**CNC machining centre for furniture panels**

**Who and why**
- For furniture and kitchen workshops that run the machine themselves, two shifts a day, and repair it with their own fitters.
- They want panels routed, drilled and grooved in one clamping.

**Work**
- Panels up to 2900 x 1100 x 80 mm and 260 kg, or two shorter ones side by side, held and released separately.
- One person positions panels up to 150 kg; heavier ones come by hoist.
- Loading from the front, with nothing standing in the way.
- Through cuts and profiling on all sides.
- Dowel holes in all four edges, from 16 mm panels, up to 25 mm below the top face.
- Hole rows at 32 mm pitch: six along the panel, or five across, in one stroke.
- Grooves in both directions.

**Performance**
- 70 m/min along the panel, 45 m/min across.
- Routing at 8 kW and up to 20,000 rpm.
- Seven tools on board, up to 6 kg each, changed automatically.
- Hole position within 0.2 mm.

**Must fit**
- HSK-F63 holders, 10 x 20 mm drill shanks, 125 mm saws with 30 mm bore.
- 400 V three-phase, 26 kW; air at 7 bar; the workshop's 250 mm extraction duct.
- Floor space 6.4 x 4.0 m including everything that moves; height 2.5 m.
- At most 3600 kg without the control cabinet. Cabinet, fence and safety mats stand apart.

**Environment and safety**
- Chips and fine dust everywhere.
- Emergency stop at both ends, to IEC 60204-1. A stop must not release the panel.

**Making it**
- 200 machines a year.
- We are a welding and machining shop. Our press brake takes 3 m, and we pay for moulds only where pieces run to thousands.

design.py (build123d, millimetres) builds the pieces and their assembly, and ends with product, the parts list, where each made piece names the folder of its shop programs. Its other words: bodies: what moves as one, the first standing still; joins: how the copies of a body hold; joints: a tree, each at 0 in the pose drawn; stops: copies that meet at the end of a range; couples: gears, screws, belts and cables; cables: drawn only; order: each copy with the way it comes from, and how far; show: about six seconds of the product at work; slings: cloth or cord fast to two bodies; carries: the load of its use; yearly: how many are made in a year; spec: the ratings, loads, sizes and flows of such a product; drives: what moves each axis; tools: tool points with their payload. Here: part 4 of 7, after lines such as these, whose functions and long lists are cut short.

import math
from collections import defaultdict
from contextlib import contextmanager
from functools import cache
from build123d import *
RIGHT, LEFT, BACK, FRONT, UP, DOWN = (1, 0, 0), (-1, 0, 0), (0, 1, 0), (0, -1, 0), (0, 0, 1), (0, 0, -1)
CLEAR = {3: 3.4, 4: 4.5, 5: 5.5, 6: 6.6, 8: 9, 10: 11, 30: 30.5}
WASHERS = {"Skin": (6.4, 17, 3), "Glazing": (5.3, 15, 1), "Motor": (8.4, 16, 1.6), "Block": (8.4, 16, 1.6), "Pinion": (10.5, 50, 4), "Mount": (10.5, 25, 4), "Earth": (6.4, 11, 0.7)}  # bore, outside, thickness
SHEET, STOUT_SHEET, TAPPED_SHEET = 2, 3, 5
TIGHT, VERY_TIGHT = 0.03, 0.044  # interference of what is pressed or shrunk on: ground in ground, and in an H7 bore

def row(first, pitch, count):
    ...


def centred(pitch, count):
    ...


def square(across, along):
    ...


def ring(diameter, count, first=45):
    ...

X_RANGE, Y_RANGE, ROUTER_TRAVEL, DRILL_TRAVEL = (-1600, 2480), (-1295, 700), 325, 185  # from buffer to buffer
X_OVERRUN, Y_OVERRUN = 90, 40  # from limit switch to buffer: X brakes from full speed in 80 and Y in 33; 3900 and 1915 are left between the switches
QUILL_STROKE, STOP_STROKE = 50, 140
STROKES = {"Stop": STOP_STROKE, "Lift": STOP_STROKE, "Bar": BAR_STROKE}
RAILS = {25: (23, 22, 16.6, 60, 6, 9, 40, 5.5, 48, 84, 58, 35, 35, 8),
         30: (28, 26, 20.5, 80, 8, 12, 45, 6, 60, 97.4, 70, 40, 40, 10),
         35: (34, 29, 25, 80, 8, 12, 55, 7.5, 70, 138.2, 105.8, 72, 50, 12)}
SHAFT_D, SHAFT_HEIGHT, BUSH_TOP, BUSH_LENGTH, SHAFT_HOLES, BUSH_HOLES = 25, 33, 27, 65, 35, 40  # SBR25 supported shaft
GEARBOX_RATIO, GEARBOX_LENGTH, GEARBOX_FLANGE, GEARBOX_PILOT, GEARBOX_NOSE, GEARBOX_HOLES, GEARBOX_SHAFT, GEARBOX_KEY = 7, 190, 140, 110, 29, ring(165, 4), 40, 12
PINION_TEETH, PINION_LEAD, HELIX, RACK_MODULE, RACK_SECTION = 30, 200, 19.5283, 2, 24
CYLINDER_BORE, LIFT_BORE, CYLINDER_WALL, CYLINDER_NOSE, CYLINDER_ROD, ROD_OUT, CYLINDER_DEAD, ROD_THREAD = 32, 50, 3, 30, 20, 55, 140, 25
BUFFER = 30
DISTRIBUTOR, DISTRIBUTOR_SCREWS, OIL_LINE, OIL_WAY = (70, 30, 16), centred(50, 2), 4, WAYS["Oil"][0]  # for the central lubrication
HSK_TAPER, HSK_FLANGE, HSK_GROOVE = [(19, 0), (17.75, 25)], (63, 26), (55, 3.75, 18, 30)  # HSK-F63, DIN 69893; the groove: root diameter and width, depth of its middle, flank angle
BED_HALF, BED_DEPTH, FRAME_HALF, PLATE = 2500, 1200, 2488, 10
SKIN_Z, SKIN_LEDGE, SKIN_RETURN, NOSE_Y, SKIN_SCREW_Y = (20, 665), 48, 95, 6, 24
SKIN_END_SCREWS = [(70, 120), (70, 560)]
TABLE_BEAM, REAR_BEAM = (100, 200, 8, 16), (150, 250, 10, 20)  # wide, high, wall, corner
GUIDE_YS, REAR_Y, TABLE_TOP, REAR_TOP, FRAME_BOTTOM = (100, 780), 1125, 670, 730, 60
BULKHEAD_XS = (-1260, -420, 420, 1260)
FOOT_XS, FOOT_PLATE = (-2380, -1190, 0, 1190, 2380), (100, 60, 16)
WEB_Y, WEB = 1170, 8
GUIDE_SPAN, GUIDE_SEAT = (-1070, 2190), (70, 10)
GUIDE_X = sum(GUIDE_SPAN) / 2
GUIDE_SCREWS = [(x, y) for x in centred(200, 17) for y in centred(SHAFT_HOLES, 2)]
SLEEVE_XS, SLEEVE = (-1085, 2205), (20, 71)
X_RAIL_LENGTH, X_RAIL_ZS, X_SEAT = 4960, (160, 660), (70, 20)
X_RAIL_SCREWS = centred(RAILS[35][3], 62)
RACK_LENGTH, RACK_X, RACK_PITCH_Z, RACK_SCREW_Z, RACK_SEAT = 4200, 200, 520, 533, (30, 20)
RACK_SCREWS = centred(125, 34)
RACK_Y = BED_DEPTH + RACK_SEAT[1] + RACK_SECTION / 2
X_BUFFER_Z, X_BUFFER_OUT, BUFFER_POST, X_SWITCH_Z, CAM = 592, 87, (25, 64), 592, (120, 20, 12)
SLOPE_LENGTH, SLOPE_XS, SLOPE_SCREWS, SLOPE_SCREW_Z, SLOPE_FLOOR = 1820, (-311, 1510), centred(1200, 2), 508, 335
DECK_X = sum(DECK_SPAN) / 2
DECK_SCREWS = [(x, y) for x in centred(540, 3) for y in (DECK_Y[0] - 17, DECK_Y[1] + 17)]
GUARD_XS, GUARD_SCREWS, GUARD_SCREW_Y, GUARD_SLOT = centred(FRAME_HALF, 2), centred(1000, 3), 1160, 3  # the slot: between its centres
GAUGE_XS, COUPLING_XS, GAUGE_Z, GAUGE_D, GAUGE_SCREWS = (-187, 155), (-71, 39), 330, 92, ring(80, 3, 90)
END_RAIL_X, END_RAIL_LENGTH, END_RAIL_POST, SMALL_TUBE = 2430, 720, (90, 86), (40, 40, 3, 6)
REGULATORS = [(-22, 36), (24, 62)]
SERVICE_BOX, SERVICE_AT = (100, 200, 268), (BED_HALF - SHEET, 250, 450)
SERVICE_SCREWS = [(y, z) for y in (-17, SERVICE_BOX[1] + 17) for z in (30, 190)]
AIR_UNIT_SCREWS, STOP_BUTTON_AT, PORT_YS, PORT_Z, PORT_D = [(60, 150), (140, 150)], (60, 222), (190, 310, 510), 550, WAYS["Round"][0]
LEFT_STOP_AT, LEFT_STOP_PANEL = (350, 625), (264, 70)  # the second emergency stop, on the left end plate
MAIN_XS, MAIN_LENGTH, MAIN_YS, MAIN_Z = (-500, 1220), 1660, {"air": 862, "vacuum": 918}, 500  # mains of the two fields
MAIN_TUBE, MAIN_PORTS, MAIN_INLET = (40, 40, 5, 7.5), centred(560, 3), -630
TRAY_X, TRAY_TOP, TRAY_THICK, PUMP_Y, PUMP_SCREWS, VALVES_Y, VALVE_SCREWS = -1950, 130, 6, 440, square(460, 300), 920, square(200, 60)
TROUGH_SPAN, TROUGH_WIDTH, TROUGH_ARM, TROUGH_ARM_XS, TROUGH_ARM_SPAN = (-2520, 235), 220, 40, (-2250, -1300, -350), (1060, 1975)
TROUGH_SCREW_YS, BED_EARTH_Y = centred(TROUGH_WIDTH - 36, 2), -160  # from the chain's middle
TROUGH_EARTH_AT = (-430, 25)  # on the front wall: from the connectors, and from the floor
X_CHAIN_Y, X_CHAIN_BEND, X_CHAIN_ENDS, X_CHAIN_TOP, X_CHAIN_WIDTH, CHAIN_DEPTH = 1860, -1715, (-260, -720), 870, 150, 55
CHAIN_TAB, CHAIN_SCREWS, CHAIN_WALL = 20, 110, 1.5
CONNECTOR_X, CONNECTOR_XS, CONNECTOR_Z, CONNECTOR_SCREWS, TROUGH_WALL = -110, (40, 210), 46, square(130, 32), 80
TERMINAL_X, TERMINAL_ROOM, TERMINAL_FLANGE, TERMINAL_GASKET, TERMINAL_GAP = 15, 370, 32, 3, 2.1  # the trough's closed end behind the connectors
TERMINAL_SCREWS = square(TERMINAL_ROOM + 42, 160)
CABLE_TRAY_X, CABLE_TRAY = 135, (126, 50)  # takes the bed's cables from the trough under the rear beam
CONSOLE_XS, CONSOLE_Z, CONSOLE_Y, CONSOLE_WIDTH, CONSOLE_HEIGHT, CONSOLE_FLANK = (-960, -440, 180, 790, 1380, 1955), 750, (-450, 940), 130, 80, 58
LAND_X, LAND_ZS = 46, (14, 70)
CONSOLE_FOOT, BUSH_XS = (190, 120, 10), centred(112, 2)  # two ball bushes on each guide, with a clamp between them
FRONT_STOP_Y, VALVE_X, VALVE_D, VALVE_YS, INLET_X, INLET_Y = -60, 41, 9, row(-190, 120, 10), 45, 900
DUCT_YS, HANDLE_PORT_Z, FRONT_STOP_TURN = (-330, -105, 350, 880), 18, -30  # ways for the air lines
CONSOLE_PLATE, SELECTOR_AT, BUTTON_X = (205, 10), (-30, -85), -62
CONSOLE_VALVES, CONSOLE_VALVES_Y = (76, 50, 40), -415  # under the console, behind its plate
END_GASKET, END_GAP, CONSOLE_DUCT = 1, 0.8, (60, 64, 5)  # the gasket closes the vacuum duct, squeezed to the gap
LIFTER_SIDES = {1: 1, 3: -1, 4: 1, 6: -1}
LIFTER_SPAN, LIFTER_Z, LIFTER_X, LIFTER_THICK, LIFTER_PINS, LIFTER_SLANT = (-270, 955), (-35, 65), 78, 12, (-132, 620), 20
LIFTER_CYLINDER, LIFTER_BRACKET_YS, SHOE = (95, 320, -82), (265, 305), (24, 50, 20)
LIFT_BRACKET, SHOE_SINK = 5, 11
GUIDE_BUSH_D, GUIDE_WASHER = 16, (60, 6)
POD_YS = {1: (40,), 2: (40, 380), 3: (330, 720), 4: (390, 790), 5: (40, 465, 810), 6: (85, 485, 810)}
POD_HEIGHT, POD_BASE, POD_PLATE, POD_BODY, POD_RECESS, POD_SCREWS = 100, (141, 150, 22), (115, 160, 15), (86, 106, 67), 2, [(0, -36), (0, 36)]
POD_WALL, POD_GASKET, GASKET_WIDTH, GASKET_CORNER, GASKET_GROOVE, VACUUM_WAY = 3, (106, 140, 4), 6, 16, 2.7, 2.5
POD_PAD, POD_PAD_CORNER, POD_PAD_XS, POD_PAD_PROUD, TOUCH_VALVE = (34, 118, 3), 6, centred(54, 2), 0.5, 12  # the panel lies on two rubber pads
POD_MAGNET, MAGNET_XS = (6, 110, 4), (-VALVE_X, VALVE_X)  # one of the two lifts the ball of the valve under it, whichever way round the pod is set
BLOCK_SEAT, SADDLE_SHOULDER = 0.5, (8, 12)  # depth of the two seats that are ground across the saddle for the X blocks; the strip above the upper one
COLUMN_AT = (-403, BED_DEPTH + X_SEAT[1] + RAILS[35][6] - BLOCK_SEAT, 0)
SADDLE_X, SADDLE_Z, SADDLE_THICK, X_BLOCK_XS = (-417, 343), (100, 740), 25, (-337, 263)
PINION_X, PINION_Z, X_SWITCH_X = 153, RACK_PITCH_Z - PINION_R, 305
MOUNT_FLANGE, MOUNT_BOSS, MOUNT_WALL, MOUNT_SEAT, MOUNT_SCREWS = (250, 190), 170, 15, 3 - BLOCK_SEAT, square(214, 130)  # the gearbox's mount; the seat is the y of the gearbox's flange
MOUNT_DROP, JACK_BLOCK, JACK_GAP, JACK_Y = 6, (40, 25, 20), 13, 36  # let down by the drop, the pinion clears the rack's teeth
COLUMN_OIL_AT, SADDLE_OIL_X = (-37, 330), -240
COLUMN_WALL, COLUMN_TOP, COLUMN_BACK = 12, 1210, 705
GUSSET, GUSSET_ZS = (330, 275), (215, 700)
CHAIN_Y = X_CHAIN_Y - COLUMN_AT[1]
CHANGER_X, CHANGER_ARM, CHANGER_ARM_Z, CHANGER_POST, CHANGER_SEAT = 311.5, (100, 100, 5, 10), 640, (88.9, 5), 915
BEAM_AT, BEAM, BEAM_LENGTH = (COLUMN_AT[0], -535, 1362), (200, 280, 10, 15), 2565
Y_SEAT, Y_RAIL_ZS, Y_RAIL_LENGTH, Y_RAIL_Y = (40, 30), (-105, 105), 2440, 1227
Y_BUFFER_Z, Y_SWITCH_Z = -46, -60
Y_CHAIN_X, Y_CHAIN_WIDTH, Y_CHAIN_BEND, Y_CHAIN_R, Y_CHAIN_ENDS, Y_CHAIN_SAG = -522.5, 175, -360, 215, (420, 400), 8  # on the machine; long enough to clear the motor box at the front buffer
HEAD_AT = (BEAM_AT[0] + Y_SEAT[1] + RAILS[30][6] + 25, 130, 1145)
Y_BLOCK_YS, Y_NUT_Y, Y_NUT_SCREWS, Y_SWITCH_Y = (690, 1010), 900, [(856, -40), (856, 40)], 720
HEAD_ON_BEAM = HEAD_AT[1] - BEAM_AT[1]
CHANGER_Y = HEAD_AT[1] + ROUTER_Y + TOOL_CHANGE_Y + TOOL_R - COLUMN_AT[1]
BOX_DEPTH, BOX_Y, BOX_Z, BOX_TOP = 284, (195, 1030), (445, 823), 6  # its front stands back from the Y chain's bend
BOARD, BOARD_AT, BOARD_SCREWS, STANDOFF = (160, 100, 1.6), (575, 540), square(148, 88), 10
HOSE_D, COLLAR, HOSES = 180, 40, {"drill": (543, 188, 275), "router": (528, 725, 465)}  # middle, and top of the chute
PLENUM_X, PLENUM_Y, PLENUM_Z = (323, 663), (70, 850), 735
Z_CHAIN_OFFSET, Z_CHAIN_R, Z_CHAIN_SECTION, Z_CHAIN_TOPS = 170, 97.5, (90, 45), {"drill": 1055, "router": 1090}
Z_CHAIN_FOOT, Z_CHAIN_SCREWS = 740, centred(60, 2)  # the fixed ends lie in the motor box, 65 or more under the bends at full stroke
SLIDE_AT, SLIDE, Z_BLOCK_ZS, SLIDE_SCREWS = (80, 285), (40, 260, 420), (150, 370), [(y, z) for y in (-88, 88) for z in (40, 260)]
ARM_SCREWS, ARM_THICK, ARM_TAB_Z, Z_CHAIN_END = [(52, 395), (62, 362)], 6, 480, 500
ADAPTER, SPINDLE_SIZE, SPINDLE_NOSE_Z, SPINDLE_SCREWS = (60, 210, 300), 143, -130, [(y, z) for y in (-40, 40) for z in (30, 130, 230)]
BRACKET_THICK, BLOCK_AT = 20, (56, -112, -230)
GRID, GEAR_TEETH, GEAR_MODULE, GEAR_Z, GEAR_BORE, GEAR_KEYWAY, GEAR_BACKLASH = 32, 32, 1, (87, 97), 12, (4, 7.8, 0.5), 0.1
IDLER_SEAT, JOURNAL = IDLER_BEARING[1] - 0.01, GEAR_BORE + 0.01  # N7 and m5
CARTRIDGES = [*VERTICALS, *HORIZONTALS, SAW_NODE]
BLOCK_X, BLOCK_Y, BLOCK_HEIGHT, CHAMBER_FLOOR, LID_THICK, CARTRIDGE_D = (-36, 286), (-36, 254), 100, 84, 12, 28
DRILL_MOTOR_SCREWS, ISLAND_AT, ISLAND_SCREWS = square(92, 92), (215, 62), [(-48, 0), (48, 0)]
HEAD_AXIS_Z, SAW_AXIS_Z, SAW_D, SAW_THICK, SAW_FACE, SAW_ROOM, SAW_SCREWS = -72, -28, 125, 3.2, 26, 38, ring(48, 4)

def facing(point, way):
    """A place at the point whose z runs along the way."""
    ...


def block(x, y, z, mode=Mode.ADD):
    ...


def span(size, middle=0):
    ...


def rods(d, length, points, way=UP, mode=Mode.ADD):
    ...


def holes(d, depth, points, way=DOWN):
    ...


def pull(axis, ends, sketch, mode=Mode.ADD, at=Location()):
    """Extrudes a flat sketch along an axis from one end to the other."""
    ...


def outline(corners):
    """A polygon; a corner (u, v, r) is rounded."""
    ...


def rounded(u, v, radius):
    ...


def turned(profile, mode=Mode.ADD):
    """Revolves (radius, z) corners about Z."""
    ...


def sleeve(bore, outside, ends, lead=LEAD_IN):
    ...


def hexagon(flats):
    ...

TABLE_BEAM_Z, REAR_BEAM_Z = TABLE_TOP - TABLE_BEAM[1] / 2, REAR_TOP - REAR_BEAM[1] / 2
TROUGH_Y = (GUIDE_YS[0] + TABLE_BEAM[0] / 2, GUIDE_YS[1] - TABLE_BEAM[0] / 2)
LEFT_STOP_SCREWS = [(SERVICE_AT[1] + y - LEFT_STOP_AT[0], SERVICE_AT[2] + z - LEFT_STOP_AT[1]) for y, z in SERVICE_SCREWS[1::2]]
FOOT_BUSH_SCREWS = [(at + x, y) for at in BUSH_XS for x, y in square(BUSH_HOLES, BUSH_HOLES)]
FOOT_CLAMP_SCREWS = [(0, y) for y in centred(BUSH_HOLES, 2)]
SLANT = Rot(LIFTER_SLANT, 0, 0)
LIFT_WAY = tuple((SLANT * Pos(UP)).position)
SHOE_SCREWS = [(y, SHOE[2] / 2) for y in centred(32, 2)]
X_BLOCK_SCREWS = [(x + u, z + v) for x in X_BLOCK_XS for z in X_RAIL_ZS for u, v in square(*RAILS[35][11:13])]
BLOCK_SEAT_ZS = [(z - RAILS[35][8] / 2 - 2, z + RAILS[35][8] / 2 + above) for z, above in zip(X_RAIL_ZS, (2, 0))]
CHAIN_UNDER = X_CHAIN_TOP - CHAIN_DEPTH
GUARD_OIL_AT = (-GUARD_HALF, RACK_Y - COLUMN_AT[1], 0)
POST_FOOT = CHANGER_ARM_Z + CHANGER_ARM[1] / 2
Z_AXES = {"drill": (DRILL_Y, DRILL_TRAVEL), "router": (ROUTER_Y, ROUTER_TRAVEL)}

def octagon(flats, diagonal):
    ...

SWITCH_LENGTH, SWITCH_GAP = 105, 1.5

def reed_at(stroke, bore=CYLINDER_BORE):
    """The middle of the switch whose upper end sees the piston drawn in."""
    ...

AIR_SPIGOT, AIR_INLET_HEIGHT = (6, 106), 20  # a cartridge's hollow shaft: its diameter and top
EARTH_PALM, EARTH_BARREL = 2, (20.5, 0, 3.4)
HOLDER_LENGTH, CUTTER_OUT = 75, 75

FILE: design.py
@cache
def make_tool_holder():
    (root, wide, middle, flank), r, flange = HSK_GROOVE, HSK_FLANGE[0] / 2, HSK_FLANGE[1]
    mouth = wide / 2 + (r - root / 2) * math.tan(math.radians(flank))
    groove = [(r, -middle - mouth), (root / 2, -middle - wide / 2), (root / 2, wide / 2 - middle), (r, mouth - middle)]
    with BuildPart() as holder:
        turned([(8, -HOLDER_LENGTH), (20, -HOLDER_LENGTH), (25, -45), (25, -flange), (r, -flange), *groove, (r, 0), *HSK_TAPER,
                (13, 25), (13, 2), (0, 2), (0, 40 - HOLDER_LENGTH), (8, 40 - HOLDER_LENGTH)])
    return holder.part


@cache
def make_router_cutter():
    """z = 0 is the holder's nose."""
    with BuildPart() as cutter:
        rods(16 + TIGHT, 40 + CUTTER_OUT, [(0, 0, -CUTTER_OUT)])
        for side in (-1, 1):
            pull("Z", (-CUTTER_OUT, -20), outline([(side * 2, 0), (side * 9, 0), (side * 9, side * 9), (side * -1, side * 9)]), Mode.SUBTRACT)  # flute
    return cutter.part


SPINDLE_PLUG = (95, 0, 290)


@cache
def make_spindle_body():
    """z = 0 is the nose's face."""
    half = SPINDLE_SIZE / 2
    with BuildPart() as body:
        turned([(0, 3), (50, 3), (50, 23), (66.5, 23), (66.5, 41), (0, 41)])
        pull("Z", (41, 385), octagon(SPINDLE_SIZE, 168))
        rods(140, 70, [(0, 0, 385)])  # fan
        block((half, half + 44), span(64), (140, SPINDLE_PLUG[2]))  # terminal box
        with Locations(*[(x, y, 160) for x in centred(12, 7) for y in (-half, half)]):
            Box(4, 6, 220, mode=Mode.SUBTRACT)  # cooling ribs
        holes(63.1, 100, [(0, 0, 0)], UP)
        holes(80, 200, [(0, 0, 100)], UP)
        holes(8, 16, [(-half, y, z - SPINDLE_NOSE_Z) for y, z in SPINDLE_SCREWS], RIGHT)
    return body.part


@cache
def make_spindle_shaft():
    with BuildPart() as shaft:
        turned([*HSK_TAPER[::-1], (31.5, 0), (31.5, 100.05), (39.95, 100.05), (39.95, 299.95), (0, 299.95), (0, 27), (HSK_TAPER[1][0], 27)])
    return shaft.part


def keyed_stub():
    rods(JOURNAL, GEAR_Z[1] - CHAMBER_FLOOR - 2, [(0, 0, CHAMBER_FLOOR + 2)])
    block((0, GEAR_KEYWAY[1] - 0.4), span(GEAR_KEYWAY[0] - 0.06), GEAR_Z)


@cache
def make_cartridge_sleeve(seat):
    """The cylinder of a drilling cartridge, with a collar that seats at that height."""
    r = (CARTRIDGE_D + VERY_TIGHT) / 2
    with BuildPart() as part:
        turned([(9.05, -2), (r, -2), (r, CHAMBER_FLOOR - 1), (r - 1, CHAMBER_FLOOR), (6.05, CHAMBER_FLOOR), (6.05, 80), (8.05, 80), (8.05, 74), (6.05, 74), (6.05, 70), (11, 70), (11, 6), (9.05, 6)])
        sleeve(CARTRIDGE_D - 2, 31, (seat - 2, seat), 0.2)
    return part.part


@cache
def make_cartridge_shaft(low):
    """Its spline runs down to that height."""
    with BuildPart() as shaft:
        turned([(0, low), (4, low), (4, 70.05), (6, 70.05), (6, 74.05), (8, 74.05), (8, 79.95), (6, 79.95), (6, CHAMBER_FLOOR + 2), (0, CHAMBER_FLOOR + 2)])
        keyed_stub()
        rods(AIR_SPIGOT[0], AIR_SPIGOT[1] - GEAR_Z[1], [(0, 0, GEAR_Z[1])])
        holes(3, 30, [(0, 0, AIR_SPIGOT[1])])  # the air's way in to the piston
    return shaft.part


def quill(low, bore_low):
    turned([(0, low), (9, low), (9, 6 + QUILL_STROKE), (10.95, 6 + QUILL_STROKE), (10.95, 70), (4.05, 70), (4.05, bore_low), (0, bore_low)])


CHUCK_Z, CHUCK_OUT, SHANK = -42, 55, 20


@cache
def make_vertical_spindle():
    with BuildPart() as spindle:
        quill(-20, 5)
        rods(20, 22, [(0, 0, CHUCK_Z)])
        holes(10, SHANK, [(0, 0, CHUCK_Z)], UP)
    return spindle.part


@cache
def make_drill_bit(hand):
    """8 x 70 on a shank of 10 x 20; z = 0 is the chuck's face. The hand is 1 for right and -1 for left."""
    with BuildPart() as bit:
        turned([(0, -SHANK), (5, -SHANK), (5, 3), (4, 6), (4, 48), (1, 47.5), (0, 50)])
        for side in (-1, 1):
            block((side * 1.2, side * 5), (0, hand * side * 5), (12, 50), Mode.SUBTRACT)  # flute
    return bit.part


@cache
def make_horizontal_head():
    with BuildPart() as head:
        block(span(30), span(70), (HEAD_AXIS_Z - 15, -45))
        quill(-45, -40)
        holes(8.4, 25.5, [(0, 0, -40)])
        holes(12.1, 70, [(0, -35, HEAD_AXIS_Z)], BACK)
    return head.part


@cache
def make_horizontal_spindle():
    with BuildPart() as spindle:
        rods(12, 72, [(0, -36, HEAD_AXIS_Z)], BACK)
        for side in (-1, 1):
            rods(20, CHUCK_OUT - 35.05, [(0, side * CHUCK_OUT, HEAD_AXIS_Z)], (0, -side, 0))
            holes(10, SHANK, [(0, side * CHUCK_OUT, HEAD_AXIS_Z)], (0, -side, 0))
    return spindle.part


@cache
def make_saw_quill():
    with BuildPart() as part:
        quill(-12, -11)
        rods(24, 6, [(0, 0, -15)])  # the vane that swivels the head
        holes(8.1, 10, [(0, 0, -15)], UP)
    return part.part


@cache
def make_saw_head():
    with BuildPart() as head:
        block(span(36), span(36), (SAW_AXIS_Z - 18, -5))
        holes(18.1, 4, [(0, 0, -5)])
        holes(24.1, 6.1, [(0, 0, -8.95)])
        holes(8.1, 20, [(0, 0, -5)])
        holes(12.1, 36, [(0, -18, SAW_AXIS_Z)], BACK)
    return head.part


@cache
def make_saw_arbor():
    at = lambda y: [(0, y, SAW_AXIS_Z)]
    with BuildPart() as arbor:
        rods(18, 3, at(-18.05), FRONT)
        rods(12, 40, at(-20), BACK)
        rods(60, SAW_FACE - 18.05, at(SAW_FACE), FRONT)
        rods(29.98, 3, at(SAW_FACE), BACK)
        holes(5, SAW_FACE - 18, [(x, SAW_FACE, SAW_AXIS_Z + z) for x, z in SAW_SCREWS], FRONT)
    return arbor.part


@cache
def make_saw_blade():
    r = SAW_D / 2
    with BuildPart() as blade:
        teeth = [corner for tip, gullet in zip(ring(2 * r, 24, 0), ring(2 * r - 12, 24, 1)) for corner in (tip, gullet)]
        pull("Z", (0, SAW_THICK), outline(teeth))
        Hole(15)
        with Locations(*[(x, y, SAW_THICK) for x, y in SAW_SCREWS]):
            CounterSinkHole(CLEAR[5] / 2, 5.6, SAW_THICK, 90)
    return blade.part


DRILL_MOTOR_Z, DRILL_MOTOR_LENGTH = BLOCK_HEIGHT + LID_THICK, 270


@cache
def make_drill_motor():
    with BuildPart() as motor:
        pull("Z", (0, 10), rounded(span(110), span(110), 8))
        rods(39.96, 6, [(0, 0, 0)], DOWN)
        rods(112, DRILL_MOTOR_LENGTH - 10, [(0, 0, 10)])
        with Locations((0, 0, 110)), PolarLocations(56, 24):
            Box(8, 5, 180, mode=Mode.SUBTRACT)  # cooling ribs
        block(span(50), (40, 84), (180, 250))  # terminal box
        holes(60, 160, [(0, 0, 25)], UP)
        holes(GEAR_BORE + 0.1, 31, [(0, 0, 25)])
        holes(CLEAR[6], 10, [(x, y, 10) for x, y in DRILL_MOTOR_SCREWS])
    return motor.part


@cache
def make_drill_rotor():
    with BuildPart() as rotor:
        keyed_stub()
        rods(JOURNAL, 45, [(0, 0, GEAR_Z[1])])
        rods(59.9, 159.9, [(0, 0, DRILL_MOTOR_Z + 25.05)])
    return rotor.part


ISLAND_HEIGHT = 265


@cache
def make_valve_island():
    with BuildPart() as island:
        block(span(108), span(48), (0, 6))
        block(span(80), span(48), (0, ISLAND_HEIGHT))
        with Locations(*[(0, 24, z) for z in row(40, 13, len(CARTRIDGES) + 1)]):
            Box(80, 4, 1, mode=Mode.SUBTRACT)
        holes(CLEAR[6], 6, [(x, y, 6) for x, y in ISLAND_SCREWS])
    return island.part


@cache
def make_standoff():
    with BuildPart() as standoff:
        pull("Z", (0, STANDOFF), hexagon(5.5))
        rods(3, 6, [(0, 0, 0)], DOWN)
        holes(3, 7, [(0, 0, STANDOFF)])
    return standoff.part


def frame_section(width, depth, wall):
    with BuildSketch() as section:
        Rectangle(width, depth)
        Rectangle(width - 2 * wall, depth - 2 * wall, mode=Mode.SUBTRACT)
    return section.sketch.face()


def energy_chain(path, width, depth, pitch):
    """A closed chain along a path in XZ, with a groove at each link."""
    place = lambda at: Plane(path.position_at(at), x_dir=BACK, z_dir=path.tangent_at(at)).location
    links, groove = round(path.length / pitch), Pos(0, 0, -1.5) * frame_section(width + 4, depth + 4, 2.8)
    sweep(place(0) * frame_section(width, depth, CHAIN_WALL), path)
    extrude([place(k / links) * groove for k in range(1, links)], 3, mode=Mode.SUBTRACT)


def chain_tab(x, z, width):
    block((x - 1, x + 2 * CHAIN_TAB), span(width), (z - CHAIN_DEPTH / 2, z - CHAIN_DEPTH / 2 + 6))
    holes(CLEAR[6], 6, [(x + CHAIN_TAB, y, z - CHAIN_DEPTH / 2) for y in centred(CHAIN_SCREWS, 2)], UP)


X_CHAIN_LOW = FRAME_BOTTOM + STOUT_SHEET + CHAIN_DEPTH / 2
X_CHAIN_R = (X_CHAIN_TOP - CHAIN_DEPTH / 2 - X_CHAIN_LOW) / 2
Y_CHAIN_LOW, Y_CHAIN_HIGH = BEAM_AT[2] + (BEAM[1] + CHAIN_DEPTH) / 2, HEAD_AT[2] + BOX_Z[1] + CHAIN_DEPTH / 2


def x_chain_path():
    (fixed, moving), r = [x - X_CHAIN_BEND for x in X_CHAIN_ENDS], X_CHAIN_R
    return Wire([Edge.make_line((fixed, 0, -r), (0, 0, -r)), Edge.make_three_point_arc((0, 0, -r), (-r, 0, 0), (0, 0, r)), Edge.make_line((0, 0, r), (moving, 0, r))])


def y_chain_path():
    """The upper run rises to the motor box in a long arc."""
    (fixed, moving), r, sag = [y - Y_CHAIN_BEND for y in Y_CHAIN_ENDS], Y_CHAIN_R, math.radians(Y_CHAIN_SAG)
    top, knee = Y_CHAIN_HIGH - Y_CHAIN_LOW - r, (-r * math.sin(sag), 0, r * math.cos(sag))
    level = (knee[0] + (top - knee[2]) / math.tan(sag / 2), 0, top)
    return Wire([Edge.make_line((fixed, 0, -r), (0, 0, -r)), Edge.make_three_point_arc((0, 0, -r), (-r, 0, 0), knee),
                 Edge.make_tangent_arc(knee, (math.cos(sag), 0, math.sin(sag)), level), Edge.make_line(level, (moving, 0, top))])


def z_chain_path(unit):
    r, low = Z_CHAIN_R, SLIDE_AT[1] + Z_CHAIN_END - BOX_Z[1]
    bend = Z_CHAIN_TOPS[unit] - BOX_Z[1] - r - Z_CHAIN_SECTION[1] / 2
    return Wire([Edge.make_line((-r, 0, Z_CHAIN_FOOT - BOX_Z[1]), (-r, 0, bend)), Edge.make_three_point_arc((-r, 0, bend), (0, 0, bend + r), (r, 0, bend)), Edge.make_line((r, 0, bend), (r, 0, low))])


def long_chain(path, width):
    energy_chain(path, width, CHAIN_DEPTH, 62.5)
    for end in (path.position_at(0), path.position_at(1)):
        chain_tab(end.X, end.Z, width)


@cache
def make_x_chain():
    with BuildPart() as chain:
        long_chain(x_chain_path(), X_CHAIN_WIDTH)
    return chain.part


@cache
def make_y_chain():
    with BuildPart() as chain:
        long_chain(y_chain_path(), Y_CHAIN_WIDTH)
    return chain.part


@cache
def make_z_chain(unit):
    (width, depth), path = Z_CHAIN_SECTION, z_chain_path(unit)
    inner = Z_CHAIN_R - depth / 2
    with BuildPart() as chain:
        energy_chain(path, width, depth, 36)
        for side, end in ((-1, path.position_at(0).Z), (1, path.position_at(1).Z)):
            block((side * inner, side * (inner + 6)), span(width), (end - 2 * CHAIN_TAB, end + 1))
            holes(CLEAR[6], 6, [(side * inner, y, end - CHAIN_TAB) for y in Z_CHAIN_SCREWS], (side, 0, 0))
    return chain.part


HOSE_WALL, HOSE_GAP = 2, 2


def hose_length(unit):
    return PLENUM_Z - HOSES[unit][2] - SHEET - HOSE_GAP


@cache
def make_dust_hose(unit):
    r, length = HOSE_D / 2 + HOSE_WALL, hose_length(unit)
    ribs = [corner for z in centred(20, int(length - 2 * COLLAR) // 20) for corner in ((r, length / 2 + z - 6), (r + 3, length / 2 + z), (r, length / 2 + z + 6))]
    with BuildPart() as hose:
        turned([(HOSE_D / 2, 0), (r, 0), *ribs, (r, length), (HOSE_D / 2, length)])
    return hose.part


@cache
def make_hose_clip():
    r = HOSE_D / 2 + HOSE_WALL
    with BuildPart() as clip:
        rods(2 * r + 2, 12, [(0, 0, 0)])
        block(span(24), (-r - 11, -r), (0, 12))  # worm housing
        Hole(r)
    return clip.part


# ==== Putting it together: each copy's place, body and step, in the order of assembly
# Screws without a lock nut or toothed washer take medium threadlocker, but those of the glazing, which it would craze, have a nylon patch.
# The threads of air and vacuum fittings take sealant.

places, bodies, open_groups = defaultdict(list), defaultdict(list), [[]]
joins, joints, couples, drives, stops = [], [], [], [], []


def copy(piece, body, place):
    places[piece].append(place)
    bodies[body].append(name := f"{piece}-{len(places[piece])}")
    return name


def step(names, way=UP, travel=300, **how):
    straight = open_groups[-1] and not {"path", "in_place"} & set(how)
    open_groups[-1].append({"put": list(names), **({"from": way, "travel": travel} if straight else {}), **how})
    return list(names)


def put(piece, body, *at, way=UP, travel=300, **how):
    return step([copy(piece, body, place) for place in at], way, travel, **how)


@contextmanager
def aside(name, way=UP, travel=300, **how):
    """What is put inside is built as a group, and then goes in as one."""
    open_groups.append([])
    yield
    steps = open_groups.pop()
    open_groups[-1].append({"group": name, "steps": steps})
    step(["@" + name], way, travel, **how)


def point(frame, *at):
    return tuple(round(v, 3) for v in (frame * Pos(*at)).position)


def direction(frame, way):
    return tuple(round(v, 6) for v in (frame * Pos(way)).position - frame.position)


def lying(at, along, up):
    """A place whose x runs along, and whose z points up."""
    return Location(Plane(at, x_dir=along, z_dir=up))


def screws(kind, d, length, body, frames, points, out, **how):
    """Screws whose heads bear on the points and face the way out."""
    frames = frames if isinstance(frames, list) else [frames]
    return put(f"{kind} screw M{d}x{length}", body, *[frame * facing(at, out) for frame in frames for at in points], **{"way": direction(frames[0], out), "travel": length + 5, **how})


def fit(piece, body, frames, points, out, travel=30):
    """Nuts or washers that lie on the points and face the way out."""
    frames = frames if isinstance(frames, list) else [frames]
    return put(piece, body, *[frame * facing(at, out) for frame in frames for at in points], way=direction(frames[0], out), travel=travel)


def clinch(d, body, sheet, frame, points, out):
    join("press", fit(f"Clinch nut M{d}", body, frame, points, out, 15), sheet)


def grommet(name, body, wall, *at, travel=40):
    join("press", put(f"{name} grommet", body, *at, way=direction(at[0], UP), travel=travel), wall)


def earth(body, *at):
    """Lugs under a screw of their own, on a spot that is kept bare; gives the point where each wire enters."""
    stack = [place * Pos(0, 0, k * EARTH_PALM) for k, place in enumerate(at)]
    for place in stack:
        put("Earth lug", body, place, way=direction(place, UP), travel=30)
    fit("Earth washer", body, stack[-1], [(0, 0, EARTH_PALM)], UP)
    screws("Button", 6, 12, body, stack[-1], [(0, 0, EARTH_PALM + WASHERS["Earth"][2])], UP)
    return [point(place, *EARTH_BARREL) for place in stack]


def join(how, these, those):
    joins.extend([a, b, how] for a in these for b in those)


def pair(how, these, those):
    joins.extend([a, b, how] for a, b in zip(these, those))


def joint(kind, name, on, at, axis, travel=None, **more):
    joints.append({"name": name, "type": kind, "on": on, "moves": name, "at": at, "axis": axis, **({"range": list(travel)} if travel else {}), **more})


def stop(name, at, *between):
    stops.append({"joint": name, "at": at, "between": list(between)})


def drive(name, by, rated, peak, speed, **more):
    drives.append({"joint": name, "by": by, "rated": rated, "peak": peak, "speed": speed, **more})


def air_slide(name, on, by, at, axis, travel, newtons, speed, barrel=None):
    """A slide that air moves between its cylinder's ends."""
    # The force is that of the way out, at 6 and 7 bar; a stop cylinder draws in with 0.6 of it, and a cartridge by its spring
    joint("slide", name, on, at, axis, travel)
    drive(name, by, newtons, round(newtons * 7 / 6), speed)
    for end in travel:
        stop(name, end, by[1], barrel or by[0])


def stop_cylinder(on, moves, frame, raised, plate, kind="Stop"):
    """Its nut draws it against a plate of that thickness; without a plate it is screwed in."""
    out = STROKES[kind] * raised
    both = [copy(kind + " cylinder", on, frame), copy(kind + " cylinder rod", moves, frame * Pos(0, 0, out))]
    switch = copy(kind + " reed switch", on, frame * Pos(0, 0, reed_at(STROKES[kind])[2]))
    step([*both, switch], direction(frame, DOWN), 100 + out)
    join("clamp", [switch], both[:1])
    if plate:
        put("Nose nut", on, frame * Pos(0, 0, plate), way=direction(frame, UP), travel=60 + out)
    return both


def stop_pin(name, on, frame, raised, plate=0):
    both = stop_cylinder(on, name, frame, raised, plate)
    put("Stop tip", name, frame * Pos(0, 0, ROD_OUT + STOP_STROKE * raised), travel=50)
    air_slide(name, on, both, point(frame, 0, 0, 0), UP, (-STOP_STROKE, 0) if raised else (0, STOP_STROKE), 480, 300)


def limit_switch(body, face, wall, way):
    """It is screwed in to its gap, and locked by a nut on the wall, which lies so far from its face."""
    put("Limit switch", body, face, way=way, travel=SWITCH_LENGTH + 15)
    put("Switch nut", body, facing(point(face, 0, 0, wall), way), way=way, travel=50)


def emergency_stop(place):
    """The place lies on the outside of a sheet."""
    out = direction(place, UP)
    put("Stop button plate", "bed", place, way=out, travel=70)
    put("Stop button", "bed", place * Pos(0, 0, 1), way=out, travel=100)
    fit("Stop button nut", "bed", place, [(0, 0, -SHEET)], DOWN, 120)


def oil_distributor(body, place):
    put("Oil distributor", body, place, way=direction(place, UP), travel=60)
    screws("Cap", 5, 25, body, place, [(x, 0, DISTRIBUTOR[2]) for x in DISTRIBUTOR_SCREWS], UP)
    return place


def bearing(name, outer_body, inner_body, place, way, travel):
    return step([copy(name + " outer ring", outer_body, place), copy(name + " inner ring", inner_body, place)], way, travel)


def guide(axis, on, moves, size, rail_at, block_places, seat_screws, length):
    """A profile rail with its blocks, which are pushed along for the screws under them."""
    _, high, _, _, d, sink, _, _, _, long = RAILS[size][:10]
    blocks = step([copy(f"{axis} rail", on, rail_at), *[copy(f"{axis} block", moves, rail_at * Pos(x, 0, 0)) for x in block_places]], direction(rail_at, UP), 120)[1:]
    covered = [x for x in seat_screws if any(abs(x - at) < long / 2 + d for at in block_places)]
    screws("Cap", d, length, on, rail_at, [(x, 0, high - sink) for x in seat_screws if x not in covered], UP)
    screws("Cap", d, length, on, rail_at, [(x, 0, high - sink) for x in covered], UP, aside={name: direction(rail_at, (-long - 2 * d, 0, 0)) for name in blocks})


BED, COLUMN, ON_BEAM, HEAD = Location(), Pos(COLUMN_AT), Pos(BEAM_AT), Pos(HEAD_AT)
SLIDES = {unit: HEAD * Pos(SLIDE_AT[0], y, SLIDE_AT[1]) for unit, (y, _) in Z_AXES.items()}
BLOCK = SLIDES["drill"] * Pos(BLOCK_AT)
CONSOLES = {number: Pos(x, 0, CONSOLE_Z) for number, x in enumerate(CONSOLE_XS, 1)}
CHANGER = COLUMN * Pos(CHANGER_X, CHANGER_Y, 0)
SERVICE = Pos(SERVICE_AT)
HALF_TURN = Rot(0, 0, 180)
GUIDE_Z = TABLE_TOP + GUIDE_SEAT[1]
X_TRAVEL_ENDS = [COLUMN_AT[0] + edge + end for edge, end in zip(SADDLE_X, X_RANGE)]

# ---- The bed is welded, and stands on its feet
with aside("bed frame"):
    floor_beams = step([copy("Front floor beam", "bed", Pos(0, GUIDE_YS[0], FRAME_BOTTOM + TABLE_BEAM[1] / 2)), copy("Rear floor beam", "bed", Pos(0, REAR_Y, FRAME_BOTTOM + REAR_BEAM[1] / 2))])
    tray = put("Pump tray", "bed", tray_at := Pos(TRAY_X, 0, TRAY_TOP))
    join("weld", fit("Weld nut", "bed", tray_at, [(x, PUMP_Y + y, -TRAY_THICK) for x, y in PUMP_SCREWS], DOWN, 80) + floor_beams, tray)
    bulkheads = put("Bulkhead", "bed", *[Pos(x, 0, 0) for x in BULKHEAD_XS], travel=400)
    table_beams = step([copy(piece, "bed", Pos(0, y, TABLE_BEAM_Z)) for piece, y in zip(("Front beam", "Middle beam"), GUIDE_YS)])
    rear_beam = put("Rear beam", "bed", Pos(0, REAR_Y, REAR_BEAM_Z))
    web = put("Rear web", "bed", Pos(0, WEB_Y + WEB / 2, (REAR_TOP + FRAME_BOTTOM) / 2), way=BACK, travel=60)
    end_plates = [put("Bed end plate", "bed", Pos(side * (FRAME_HALF + PLATE / 2), 0, 0), way=(side, 0, 0), travel=50)[0] for side in (-1, 1)]
    join("weld", bulkheads + end_plates, floor_beams + table_beams + rear_beam)
    join("weld", web, rear_beam + floor_beams[1:])
    pair("weld", put("Guide seat", "bed", *[Pos(GUIDE_X, y, TABLE_TOP) for y in GUIDE_YS], travel=100), table_beams)
    pair("weld", put("X rail seat", "bed", *[lying((0, BED_DEPTH, z), RIGHT, BACK) for z in X_RAIL_ZS], way=BACK, travel=50), floor_beams[1:] + rear_beam)
    join("weld", put("Rack seat", "bed", lying((RACK_X, BED_DEPTH, RACK_SCREW_Z), RIGHT, BACK), way=BACK, travel=50), rear_beam)
    join("weld", put("Buffer post", "bed", Pos(X_TRAVEL_ENDS[0] - BUFFER - BUFFER_POST[0], BED_DEPTH, X_BUFFER_Z), Pos(X_TRAVEL_ENDS[1] + BUFFER, BED_DEPTH, X_BUFFER_Z), way=BACK, travel=50), rear_beam)
    cam_xs = [COLUMN_AT[0] + X_SWITCH_X + end + side * (CAM[0] / 2 - X_OVERRUN) for end, side in zip(X_RANGE, (-1, 1))]
    join("weld", put("Limit cam", "bed", *[lying((x, BED_DEPTH, X_SWITCH_Z), RIGHT, BACK) for x in cam_xs], way=BACK, travel=150), rear_beam)
    main_places = {medium: [Pos(x, y, MAIN_Z) for x in MAIN_XS] for medium, y in MAIN_YS.items()}
    for piece, medium in (("Supply main", "air"), ("Vacuum main", "vacuum")):
        for at, carriers in zip(main_places[medium], (bulkheads[:2], bulkheads[2:])):
            join("weld", main := put(piece, "bed", at), carriers)
            join("weld", put("Main cap", "bed", *[at * Pos(x, 0, 0) for x in centred(MAIN_LENGTH + MAIN_TUBE[2], 2)]), main)
    end_posts = put("End rail post", "bed", *[Pos(END_RAIL_X, y, TABLE_TOP) for y in GUIDE_YS], travel=100)
    pair("weld", end_posts, table_beams)
    end_rail_at = Pos(END_RAIL_X, sum(GUIDE_YS) / 2, TABLE_TOP + END_RAIL_POST[1] + SMALL_TUBE[1] / 2)
    join("weld", end_rail := put("End rail", "bed", end_rail_at, travel=50), end_posts)
    for y, beam in zip((GUIDE_YS[0], REAR_Y), floor_beams):
        join("weld", put("Foot plate", "bed", *[Pos(x, y, FRAME_BOTTOM - FOOT_PLATE[2]) for x in FOOT_XS], way=DOWN, travel=60), [beam])
    join("weld", put("Trough arm", "bed", *[Pos(x, X_CHAIN_Y, FRAME_BOTTOM) for x in TROUGH_ARM_XS], way=DOWN, travel=60), floor_beams[1:])
    join("weld", put("Cable tray", "bed", Pos(CABLE_TRAY_X, 0, FRAME_BOTTOM), way=DOWN, travel=60), floor_beams[1:])
    for y in (GUIDE_YS[0], REAR_Y):
        with aside(f"feet at {y}", DOWN, 110):
            put("Levelling foot", "bed", *[Pos(x, y, 0) for x in FOOT_XS])
            put("Foot nut", "bed", *[Pos(x, y, FRAME_BOTTOM - FOOT_PLATE[2] - 14.8) for x in FOOT_XS], travel=80)

# ---- Vacuum, air and covers of the bed
pump_at, valves_at = Pos(TRAY_X, PUMP_Y, TRAY_TOP), Pos(TRAY_X, VALVES_Y, TRAY_TOP)
put("Vacuum pump", "bed", pump_at, travel=700)
screws("Cap", 10, 25, "bed", pump_at, [(x, y, 10) for x, y in PUMP_SCREWS], UP)
put("Vacuum valves", "bed", valves_at, travel=700)
screws("Cap", 6, 12, "bed", valves_at, [(x, y, 6) for x, y in VALVE_SCREWS], UP)
for medium, outlet, inlet in (("air", "Air fitting", "Air feed fitting"), ("vacuum", "Hose fitting", "Vacuum feed fitting")):
    put(outlet, "bed", *[at * Pos(x, 0, MAIN_TUBE[1] / 2) for at in main_places[medium] for x in MAIN_PORTS])
    fit(inlet, "bed", main_places[medium], [(MAIN_INLET, 0, -MAIN_TUBE[1] / 2)], DOWN)
for side in (-1, 1):
    join("press", put("Small tube plug", "bed", end_rail_at * lying((0, side * END_RAIL_LENGTH / 2, 0), RIGHT, (0, side, 0)), way=(0, side, 0), travel=20), end_rail)
grommet("Round", "bed", end_plates[1:], *[facing((FRAME_HALF + PLATE, y, PORT_Z), RIGHT) for y in PORT_YS])
for y, turn in zip(TROUGH_Y, (0, 180)):
    slope_places = [Pos(x, y, SLOPE_SCREW_Z) * Rot(0, 0, turn) for x in SLOPE_XS]
    put("Chip slope", "bed", *slope_places, path=[(0, 0, 5), (-100, 0, 0), (0, 0, 500)])
    screws("Button", 6, 10, "bed", slope_places, [(x, SHEET, 0) for x in SLOPE_SCREWS], BACK)
put("Deck cover", "bed", deck_at := Pos(DECK_X, 0, TABLE_TOP), travel=100)
screws("Button", 6, 10, "bed", deck_at, [(x, y, SHEET) for x, y in DECK_SCREWS], UP)

with aside("front skin", FRONT, 150):
    skin = put("Front skin", "bed", BED)
    join("weld", put("Skin ledge", "bed", Pos(0, 0, SKIN_Z[0]), Pos(0, 0, SKIN_Z[1] - SHEET), way=BACK, travel=60), skin)
    join("weld", put("Skin return", "bed", *[Pos(x, 0, 0) for x in centred(2 * BED_HALF - SHEET, 2)], way=BACK, travel=110), skin)
    for x in GAUGE_XS:
        gauge_at = lying((x, 0, GAUGE_Z), RIGHT, FRONT)
        joins.append([*step([copy("Gauge case", "bed", gauge_at), copy("Gauge dial", "bed", gauge_at)], FRONT, 80), "press"])  # the gauge comes with its dial fixed inside
        screws("Cap", 4, 12, "bed", gauge_at, [(u, v, 4) for u, v in GAUGE_SCREWS], UP)
        put("Gauge nut", "bed", *[gauge_at * facing((u, v, -SHEET), DOWN) for u, v in GAUGE_SCREWS], way=BACK, travel=120)
    put("Hose coupling", "bed", *[lying((x, 0, GAUGE_Z), RIGHT, FRONT) for x in COUPLING_XS], way=FRONT, travel=60)
    put("Coupling nut", "bed", *[facing((x, SHEET, GAUGE_Z), BACK) for x in COUPLING_XS], way=BACK, travel=120)
fit("Skin washer", "bed", BED, [(x, SKIN_SCREW_Y, SKIN_Z[1]) for x in BULKHEAD_XS], UP)
screws("Button", 6, 12, "bed", BED, [(x, SKIN_SCREW_Y, SKIN_Z[1] + WASHERS["Skin"][2]) for x in BULKHEAD_XS], UP)
for side in (-1, 1):
    screws("Button", 6, 12, "bed", BED, [(side * BED_HALF, y, z) for y, z in SKIN_END_SCREWS], (side, 0, 0))
with aside("service box", RIGHT, 100):
    service_box = put("Service box", "bed", SERVICE)
    join("weld", put("Service lid", "bed", SERVICE * Pos(0, 0, SERVICE_BOX[2]), travel=30), service_box)
    put("Air unit", "bed", SERVICE * Pos(SERVICE_BOX[0], 0, 0), way=RIGHT, travel=30)
    screws("Button", 5, 12, "bed", SERVICE, [(SERVICE_BOX[0] + 4, y, z) for y, z in AIR_UNIT_SCREWS], RIGHT)
    put("Air unit nut", "bed", *[SERVICE * facing((SERVICE_BOX[0] - SHEET, y, z), LEFT) for y, z in AIR_UNIT_SCREWS], way=LEFT, travel=120)
    emergency_stop(right_stop_at := SERVICE * facing((SERVICE_BOX[0], *STOP_BUTTON_AT), RIGHT))
screws("Button", 6, 12, "bed", SERVICE, [(SHEET, y, z) for y, z in SERVICE_SCREWS], RIGHT)
with aside("left stop button", LEFT, 100):
    put("Stop button panel", "bed", panel_at := Pos(-FRAME_HALF - PLATE, *LEFT_STOP_AT))
    emergency_stop(left_stop_at := panel_at * facing((-SHEET, 0, 0), LEFT))
screws("Button", 6, 12, "bed", panel_at, [(-SHEET, y, z) for y, z in LEFT_STOP_SCREWS], LEFT)
put("Regulator", "bed", *[facing((END_RAIL_X + x, GUIDE_YS[0] - PLATE / 2, TABLE_TOP + z), FRONT) for x, z in REGULATORS], way=FRONT, travel=120)
with aside("chain trough", UP, 100):
    trough = put("Chain trough", "bed", trough_at := Pos(CONNECTOR_X, X_CHAIN_Y, FRAME_BOTTOM))
    terminal_at = Pos(TERMINAL_X, X_CHAIN_Y, FRAME_BOTTOM)
    for piece, turn in (("Terminal end wall", 0), ("Terminal entry wall", 180)):
        wall_at = terminal_at * Rot(0, 0, turn) * Pos(TERMINAL_ROOM / 2, 0, 0)
        with aside(piece, UP, 100):
            wall = put(piece, "bed", wall_at)
            clinch(5, "bed", wall, wall_at, [(x - TERMINAL_ROOM / 2, y, TROUGH_WALL - STOUT_SHEET) for x, y in TERMINAL_SCREWS if x > 0], DOWN)
        join("weld", wall, trough)
    grommet("Terminal", "bed", wall, lying((TERMINAL_X - TERMINAL_ROOM / 2 - STOUT_SHEET, X_CHAIN_Y, X_CHAIN_LOW), BACK, LEFT), travel=60)
    grommet("Trough", "bed", trough, Pos(CABLE_TRAY_X, X_CHAIN_Y, FRAME_BOTTOM + STOUT_SHEET), travel=100)
    clinch(6, "bed", trough, trough_at, [(X_CHAIN_ENDS[0] + CHAIN_TAB - CONNECTOR_X, y, 0) for y in centred(CHAIN_SCREWS, 2)], DOWN)
    clinch(4, "bed", trough, trough_at, [(at + x, TROUGH_WIDTH / 2 - STOUT_SHEET, CONNECTOR_Z + z) for at in CONNECTOR_XS for x, z in CONNECTOR_SCREWS], FRONT)
    clinch(6, "bed", trough, trough_at, [(TROUGH_EARTH_AT[0], STOUT_SHEET - TROUGH_WIDTH / 2, TROUGH_EARTH_AT[1])], BACK)
    trough_earth = earth("bed", trough_at * lying((TROUGH_EARTH_AT[0], -TROUGH_WIDTH / 2, TROUGH_EARTH_AT[1]), RIGHT, FRONT))
screws("Button", 6, 12, "bed", trough_at, [(x - CONNECTOR_X, y, STOUT_SHEET) for x in TROUGH_ARM_XS for y in TROUGH_SCREW_YS], UP)
bed_earth = earth("bed", *[Pos(TROUGH_ARM_XS[-1], X_CHAIN_Y + BED_EARTH_Y, FRAME_BOTTOM) * Rot(0, 0, turn) for turn in (0, 180)])
connector_places = [trough_at * lying((x, TROUGH_WIDTH / 2, CONNECTOR_Z), RIGHT, BACK) for x in CONNECTOR_XS]
put("Base connector", "bed", *connector_places, way=BACK, travel=100)
screws("Button", 4, 10, "bed", connector_places, [(x, y, 4) for x, y in CONNECTOR_SCREWS], UP)
join("glue", put("Terminal gasket", "bed", terminal_at * Pos(0, 0, TROUGH_WALL), travel=30), trough)
put("Terminal lid", "bed", terminal_at * Pos(0, 0, TROUGH_WALL + TERMINAL_GAP), travel=30)
screws("Button", 5, 12, "bed", terminal_at, [(x, y, TROUGH_WALL + TERMINAL_GAP + STOUT_SHEET) for x, y in TERMINAL_SCREWS], UP)

# ---- X guides and rack
for z in X_RAIL_ZS:
    guide("X", "bed", "x", 35, lying((0, BED_DEPTH + X_SEAT[1], z), RIGHT, BACK), [COLUMN_AT[0] + x for x in X_BLOCK_XS], X_RAIL_SCREWS, 30)
rack = put("Rack", "bed", Pos(RACK_X, RACK_Y, RACK_PITCH_Z), way=BACK, travel=120)
screws("Cap", 6, 30, "bed", BED, [(RACK_X + x, RACK_Y + RACK_SECTION / 2 - 7, RACK_SCREW_Z) for x in RACK_SCREWS], BACK)
guard_places = [Pos(x, GUARD_SCREW_Y, REAR_TOP) for x in GUARD_XS]
put("Rail guard", "bed", *guard_places, travel=60)
screws("Button", 6, 12, "bed", guard_places, [(x, 0, SHEET) for x in GUARD_SCREWS], UP)
for end, side in zip(X_RANGE, (-1, 1)):
    way = (-side, 0, 0)
    stop("x", end, "Saddle-1", *put("Rubber buffer", "bed", facing((X_TRAVEL_ENDS[side > 0] + side * BUFFER, BED_DEPTH + X_BUFFER_OUT, X_BUFFER_Z), way), way=way, travel=30))

# ---- Consoles: each is built aside, lowered at the right end and slid along the guides
guides = put("Console guide", "bed", *[Pos(GUIDE_X, y, GUIDE_Z) for y in GUIDE_YS], travel=150)
screws("Cap", 6, 12, "bed", [Pos(GUIDE_X, y, GUIDE_Z) for y in GUIDE_YS], [(x, y, 6) for x, y in GUIDE_SCREWS], UP)
front_feet, clamps, lift_cylinders, console_travels = {}, {}, {}, {}
for number, at in CONSOLES.items():
    body, front, rear = f"console {number}", CONSOLE_Y[0] - END_GAP - CONSOLE_PLATE[1], CONSOLE_Y[1] + END_GAP
    lands = [[(x, z) for x in centred(2 * LAND_X, 2)] for z in LAND_ZS]
    with aside(body, path=[(GUIDE_SPAN[1] + BUSH_XS[1] + BUSH_LENGTH / 2 + 1 - at.position.X, 0, 0), (0, 0, 700)]):
        console = put("Console", body, at)
        join("press", put("Pod valve", body, *[at * Pos(VALVE_X, y, CONSOLE_HEIGHT) for y in VALVE_YS], travel=30), console)
        put("Console elbow", body, at * lying((INLET_X, INLET_Y, 0), RIGHT, DOWN), way=DOWN, travel=30)
        put("Console valves", body, at * Pos(0, CONSOLE_VALVES_Y, 0), way=DOWN, travel=30)
        screws("Cap", 6, 16, body, at, [(x, CONSOLE_VALVES_Y, -5) for x in centred(2 * LAND_X, 2)], DOWN)
        grommet("Console", body, console, at * facing((0, DUCT_YS[-1], 0), DOWN))  # where the hoses from the bed swing
        for y in GUIDE_YS:
            foot_at, shaft_z = at * Pos(0, y, 0), -CONSOLE_FOOT[2] - BUSH_TOP
            with aside(f"{body} foot at {y}", DOWN, 60):
                foot = put("Console foot", body, foot_at)
                put("Ball bush", body, *[foot_at * Pos(x, 0, shaft_z) for x in BUSH_XS], way=DOWN, travel=30)
                clamp = put("Guide clamp", body, foot_at * Pos(0, 0, shaft_z), way=DOWN, travel=60)
                if y == GUIDE_YS[0]:
                    front_feet[number], clamps[number] = foot[0], clamp[0]
                screws("Countersunk", 6, 20, body, foot_at, [(u, v, 0) for u, v in FOOT_BUSH_SCREWS + FOOT_CLAMP_SCREWS], UP)
            screws("Cap", 8, 25, body, foot_at, [(u, v, -CONSOLE_FOOT[2]) for u, v in square(2 * LAND_X, 2 * LAND_X)], DOWN)
        put("Console gasket", body, at * Pos(0, rear - END_GASKET, 0), way=BACK, travel=30)
        put("Console cap", body, at * Pos(0, rear, 0), way=BACK, travel=30)
        screws("Button", 6, 16, body, at, [(x, rear + 4, z) for x, z in lands[0] + lands[1]], BACK)
        put("Console gasket", body, at * Pos(0, CONSOLE_Y[0] - END_GAP, 0), way=FRONT, travel=30)
        put("Console plate", body, at * Pos(0, CONSOLE_Y[0] - END_GAP, 0), way=FRONT, travel=30)
        screws("Button", 6, 20, body, at, [(x, front, z) for x, z in lands[1]], FRONT)
        step([copy("Console handle", body, at * Pos(0, front, LAND_ZS[0])), copy("Release button", body, at * facing((BUTTON_X, front - 44, LAND_ZS[0]), FRONT))], FRONT, 30)
        screws("Cap", 6, 40, body, at, [(x, front - 18, z) for x, z in lands[0]], FRONT)
        put("Stop selector", body, at * facing((SELECTOR_AT[0], front, SELECTOR_AT[1]), FRONT), way=FRONT, travel=100)
        stop_pin(f"front stop {number}", body, at * Pos(0, FRONT_STOP_Y, 0) * Rot(0, 0, FRONT_STOP_TURN), False)
        if side := LIFTER_SIDES.get(number):
            lifter, out = f"lifter {number}", (side, 0, 0)
            shoulder = at * Pos(side * LIFTER_CYLINDER[0], *LIFTER_CYLINDER[1:])
            shoe_at = shoulder * SLANT * Pos(0, 0, ROD_OUT) * Rot(0, 0, 90 - 90 * side)
            put("Right lift bracket" if side > 0 else "Left lift bracket", body, shoulder, way=out, travel=80)
            screws("Button", 8, 20, body, at, [(side * (CONSOLE_FLANK + LIFT_BRACKET), y, LAND_ZS[0]) for y in LIFTER_BRACKET_YS], out)
            lift_cylinders[number] = shoulder * SLANT * Rot(0, 0, 90 + 90 * side)
            both = stop_cylinder(body, lifter, lift_cylinders[number], False, LIFT_BRACKET, "Lift")
            pins = [at * facing((side * CONSOLE_FLANK, y, LAND_ZS[0]), out) for y in LIFTER_PINS]
            washer_z = LIFTER_X + LIFTER_THICK / 2 + 0.4 - CONSOLE_FLANK
            put("Guide bush", body, *pins, way=out, travel=80)
            put("Lifting rail", lifter, at * Pos(side * LIFTER_X, 0, 0), path=[tuple(40 * v for v in LIFT_WAY), (side * 100, 0, 0)])
            put("Guide washer", body, *[pin * Pos(0, 0, washer_z) for pin in pins], way=out, travel=60)
            screws("Button", 10, 50, body, pins, [(0, 0, washer_z + GUIDE_WASHER[1])], UP)
            put("Lift shoe", lifter, shoe_at, way=out, travel=60)
            screws("Cap", 6, 25, lifter, shoe_at, [(LIFTER_X + LIFTER_THICK / 2 - LIFTER_CYLINDER[0] + SHOE[0] - SHOE_SINK, y, z) for y, z in SHOE_SCREWS], RIGHT)
            screws("Cap", 10, 35, lifter, shoe_at, [(0, 0, SHOE[2])], UP)
            air_slide(lifter, body, both, point(shoulder, 0, 0, 0), LIFT_WAY, (0, STOP_STROKE), 1180, 200)  # a rail lifts 75 kg of panel; one over 150 kg is set down by a hoist
sleeve_places = [Pos(x, y, GUIDE_Z) for y in GUIDE_YS for x in SLEEVE_XS]
sleeves = put("Stop sleeve", "bed", *sleeve_places, travel=150)
screws("Cap", 8, 80, "bed", sleeve_places, [(0, 0, SLEEVE[1])], UP)
edges = [SLEEVE_XS[0] + (SLEEVE[0] - CONSOLE_FOOT[0]) / 2, *CONSOLE_XS, SLEEVE_XS[1] - (SLEEVE[0] - CONSOLE_FOOT[0]) / 2]
neighbours = [sleeves[0], *front_feet.values(), sleeves[1]]
for number, at in CONSOLES.items():  # each range ends at the neighbours as they stand; with those pushed aside it runs on
    travel = console_travels[f"console {number}"] = (edges[number - 1] + CONSOLE_FOOT[0] - edges[number], edges[number + 1] - CONSOLE_FOOT[0] - edges[number])
    joint("slide", f"console {number}", "bed", point(at, 0, GUIDE_YS[0], GUIDE_Z + SHAFT_HEIGHT - CONSOLE_Z), RIGHT, travel, holds_by=[clamps[number], guides[0]])
    for end, other in zip(travel, (neighbours[number - 1], neighbours[number + 1])):
        stop(f"console {number}", end, front_feet[number], other)

# ---- Pods
pod_plates = []
for number, ys in POD_YS.items():
    for y in ys:
        body, at = f"console {number}", CONSOLES[number] * Pos(0, y, CONSOLE_HEIGHT)
        with aside(f"pod {number} {y}", UP, 20):
            base = put("Pod base", body, at)
            join("glue", put("Pod magnet", body, *[at * Pos(x, 0, VACUUM_WAY) for x in MAGNET_XS], way=DOWN, travel=30), base)
            pod_body = put("Pod body", body, at * Pos(0, 0, POD_BASE[2] - POD_RECESS), travel=30)
            pod_plates += put("Pod plate", body, at * Pos(0, 0, POD_HEIGHT), travel=30)
            join("glue", pod_body, base + pod_plates[-1:])  # which makes the pod airtight
            screws("Cap", 6, 90, body, at, [(u, v, POD_HEIGHT - 7) for u, v in POD_SCREWS], UP)
            recess = at * Pos(0, 0, POD_HEIGHT - POD_PAD[2])
            put("Touch valve", body, recess, travel=30)
            join("glue", put("Pod gasket", body, recess, travel=20) + put("Pod pad", body, *[recess * Pos(x, 0, 0) for x in POD_PAD_XS], travel=20), pod_plates[-1:])
            join("glue", put("Pod gasket", body, at * Pos(0, 0, GASKET_GROOVE - POD_GASKET[2]), way=DOWN, travel=30), base)
        join("rests", base, [f"Console-{number}"])  # a hand slides it along the console, and the vacuum holds it there with 1 kN

# ---- The column and the beam are welded, and bolted to the X blocks
gearbox_at = COLUMN * lying((PINION_X, MOUNT_SEAT, PINION_Z), DOWN, FRONT)
x_motor_at = gearbox_at * Pos(0, 0, -GEARBOX_LENGTH) * HALF_TURN
mount_at = COLUMN * Pos(PINION_X, 0, PINION_Z)
jack_at = mount_at * Pos(0, 0, -MOUNT_FLANGE[1] / 2 - JACK_GAP)
with aside("column", path=[(0, 100, 0), (0, 0, 1200)]):
    saddle = put("Saddle", "x", COLUMN)
    column_back = put("Column back", "x", COLUMN * Pos(-BEAM[0] / 2, 0, 0), way=BACK, travel=60)
    column_front = put("Column front", "x", COLUMN * Pos(-BEAM[0] / 2, SADDLE_THICK, COLUMN_TOP), travel=600)
    sides = put("Left column side", "x", COLUMN * Pos(-BEAM[0], 0, 0), way=LEFT) + put("Right column side", "x", COLUMN * Pos(-COLUMN_WALL, 0, 0), way=RIGHT, travel=500)
    column_cap = put("Column cap", "x", COLUMN * Pos(-BEAM[0] / 2, SADDLE_THICK, COLUMN_TOP), travel=50)
    beam = put("Beam", "x", ON_BEAM, travel=50)
    join("weld", sides, saddle + column_back + column_front + column_cap)
    join("weld", beam, column_cap)
    join("weld", put("Saddle gusset", "x", *[COLUMN * Pos(0, SADDLE_THICK, z) for z in GUSSET_ZS], way=RIGHT, travel=500), saddle + sides[1:])
    pinion_guard = put("Pinion guard", "x", mount_at, way=FRONT)
    join("weld", pinion_guard + put("Jack block", "x", jack_at, way=BACK, travel=800), saddle)
    shoulder_at = COLUMN * lying((0, -SADDLE_SHOULDER[0] / 2, BLOCK_SEAT_ZS[1][1] + SADDLE_SHOULDER[1]), RIGHT, DOWN)
    join("weld", put("Saddle shoulder", "x", shoulder_at, way=FRONT, travel=30), saddle)
    join("weld", put("Y rail seat", "x", *[ON_BEAM * lying((0, Y_RAIL_Y, z), BACK, RIGHT) for z in Y_RAIL_ZS], way=RIGHT, travel=500), beam)
    cam_ys = [HEAD_ON_BEAM + Y_SWITCH_Y + end + side * (CAM[0] / 2 - Y_OVERRUN) for end, side in zip(Y_RANGE, (-1, 1))]
    join("weld", put("Limit cam", "x", *[ON_BEAM * lying((0, y, Y_SWITCH_Z), BACK, RIGHT) for y in cam_ys], way=RIGHT, travel=500), beam)
    nose = put("Beam nose", "x", ON_BEAM, way=FRONT, travel=50)
    join("weld", nose + put("Y motor plate", "x", ON_BEAM * Pos(0, BEAM_LENGTH, 0), way=BACK, travel=50), beam)
    shelf_at = COLUMN * Pos(-BEAM[0], CHAIN_Y, CHAIN_UNDER)
    join("weld", put("Chain shelf", "x", shelf_at, way=LEFT), sides[:1])
    changer_arm = put("Changer arm", "x", CHANGER * Pos(0, 0, CHANGER_ARM_Z), way=RIGHT, travel=500)
    changer_post = put("Changer post", "x", CHANGER * Pos(0, 0, POST_FOOT), travel=100)
    join("weld", changer_arm, sides[1:] + changer_post)
    join("weld", put("Changer flange", "x", CHANGER * Pos(0, 0, CHANGER_SEAT), travel=100), changer_post)
    grommet("Oil", "x", pinion_guard, mount_at * facing(GUARD_OIL_AT, LEFT), travel=20)
    column_oil_at = oil_distributor("x", COLUMN * lying((COLUMN_OIL_AT[0], 0, COLUMN_OIL_AT[1]), RIGHT, FRONT))
    x_switch_at = facing((COLUMN_AT[0] + X_SWITCH_X, BED_DEPTH + CAM[2] + SWITCH_GAP, X_SWITCH_Z), BACK)
    limit_switch("x", x_switch_at, COLUMN_AT[1] + SADDLE_THICK - x_switch_at.position.Y, BACK)
fit("Block washer", "x", COLUMN, [(x, SADDLE_THICK, z) for x, z in X_BLOCK_SCREWS], BACK, GUSSET[1] + 50)
screws("Cap", 8, 35, "x", COLUMN, [(x, SADDLE_THICK + WASHERS["Block"][2], z) for x, z in X_BLOCK_SCREWS], BACK, travel=GUSSET[1] + 50)
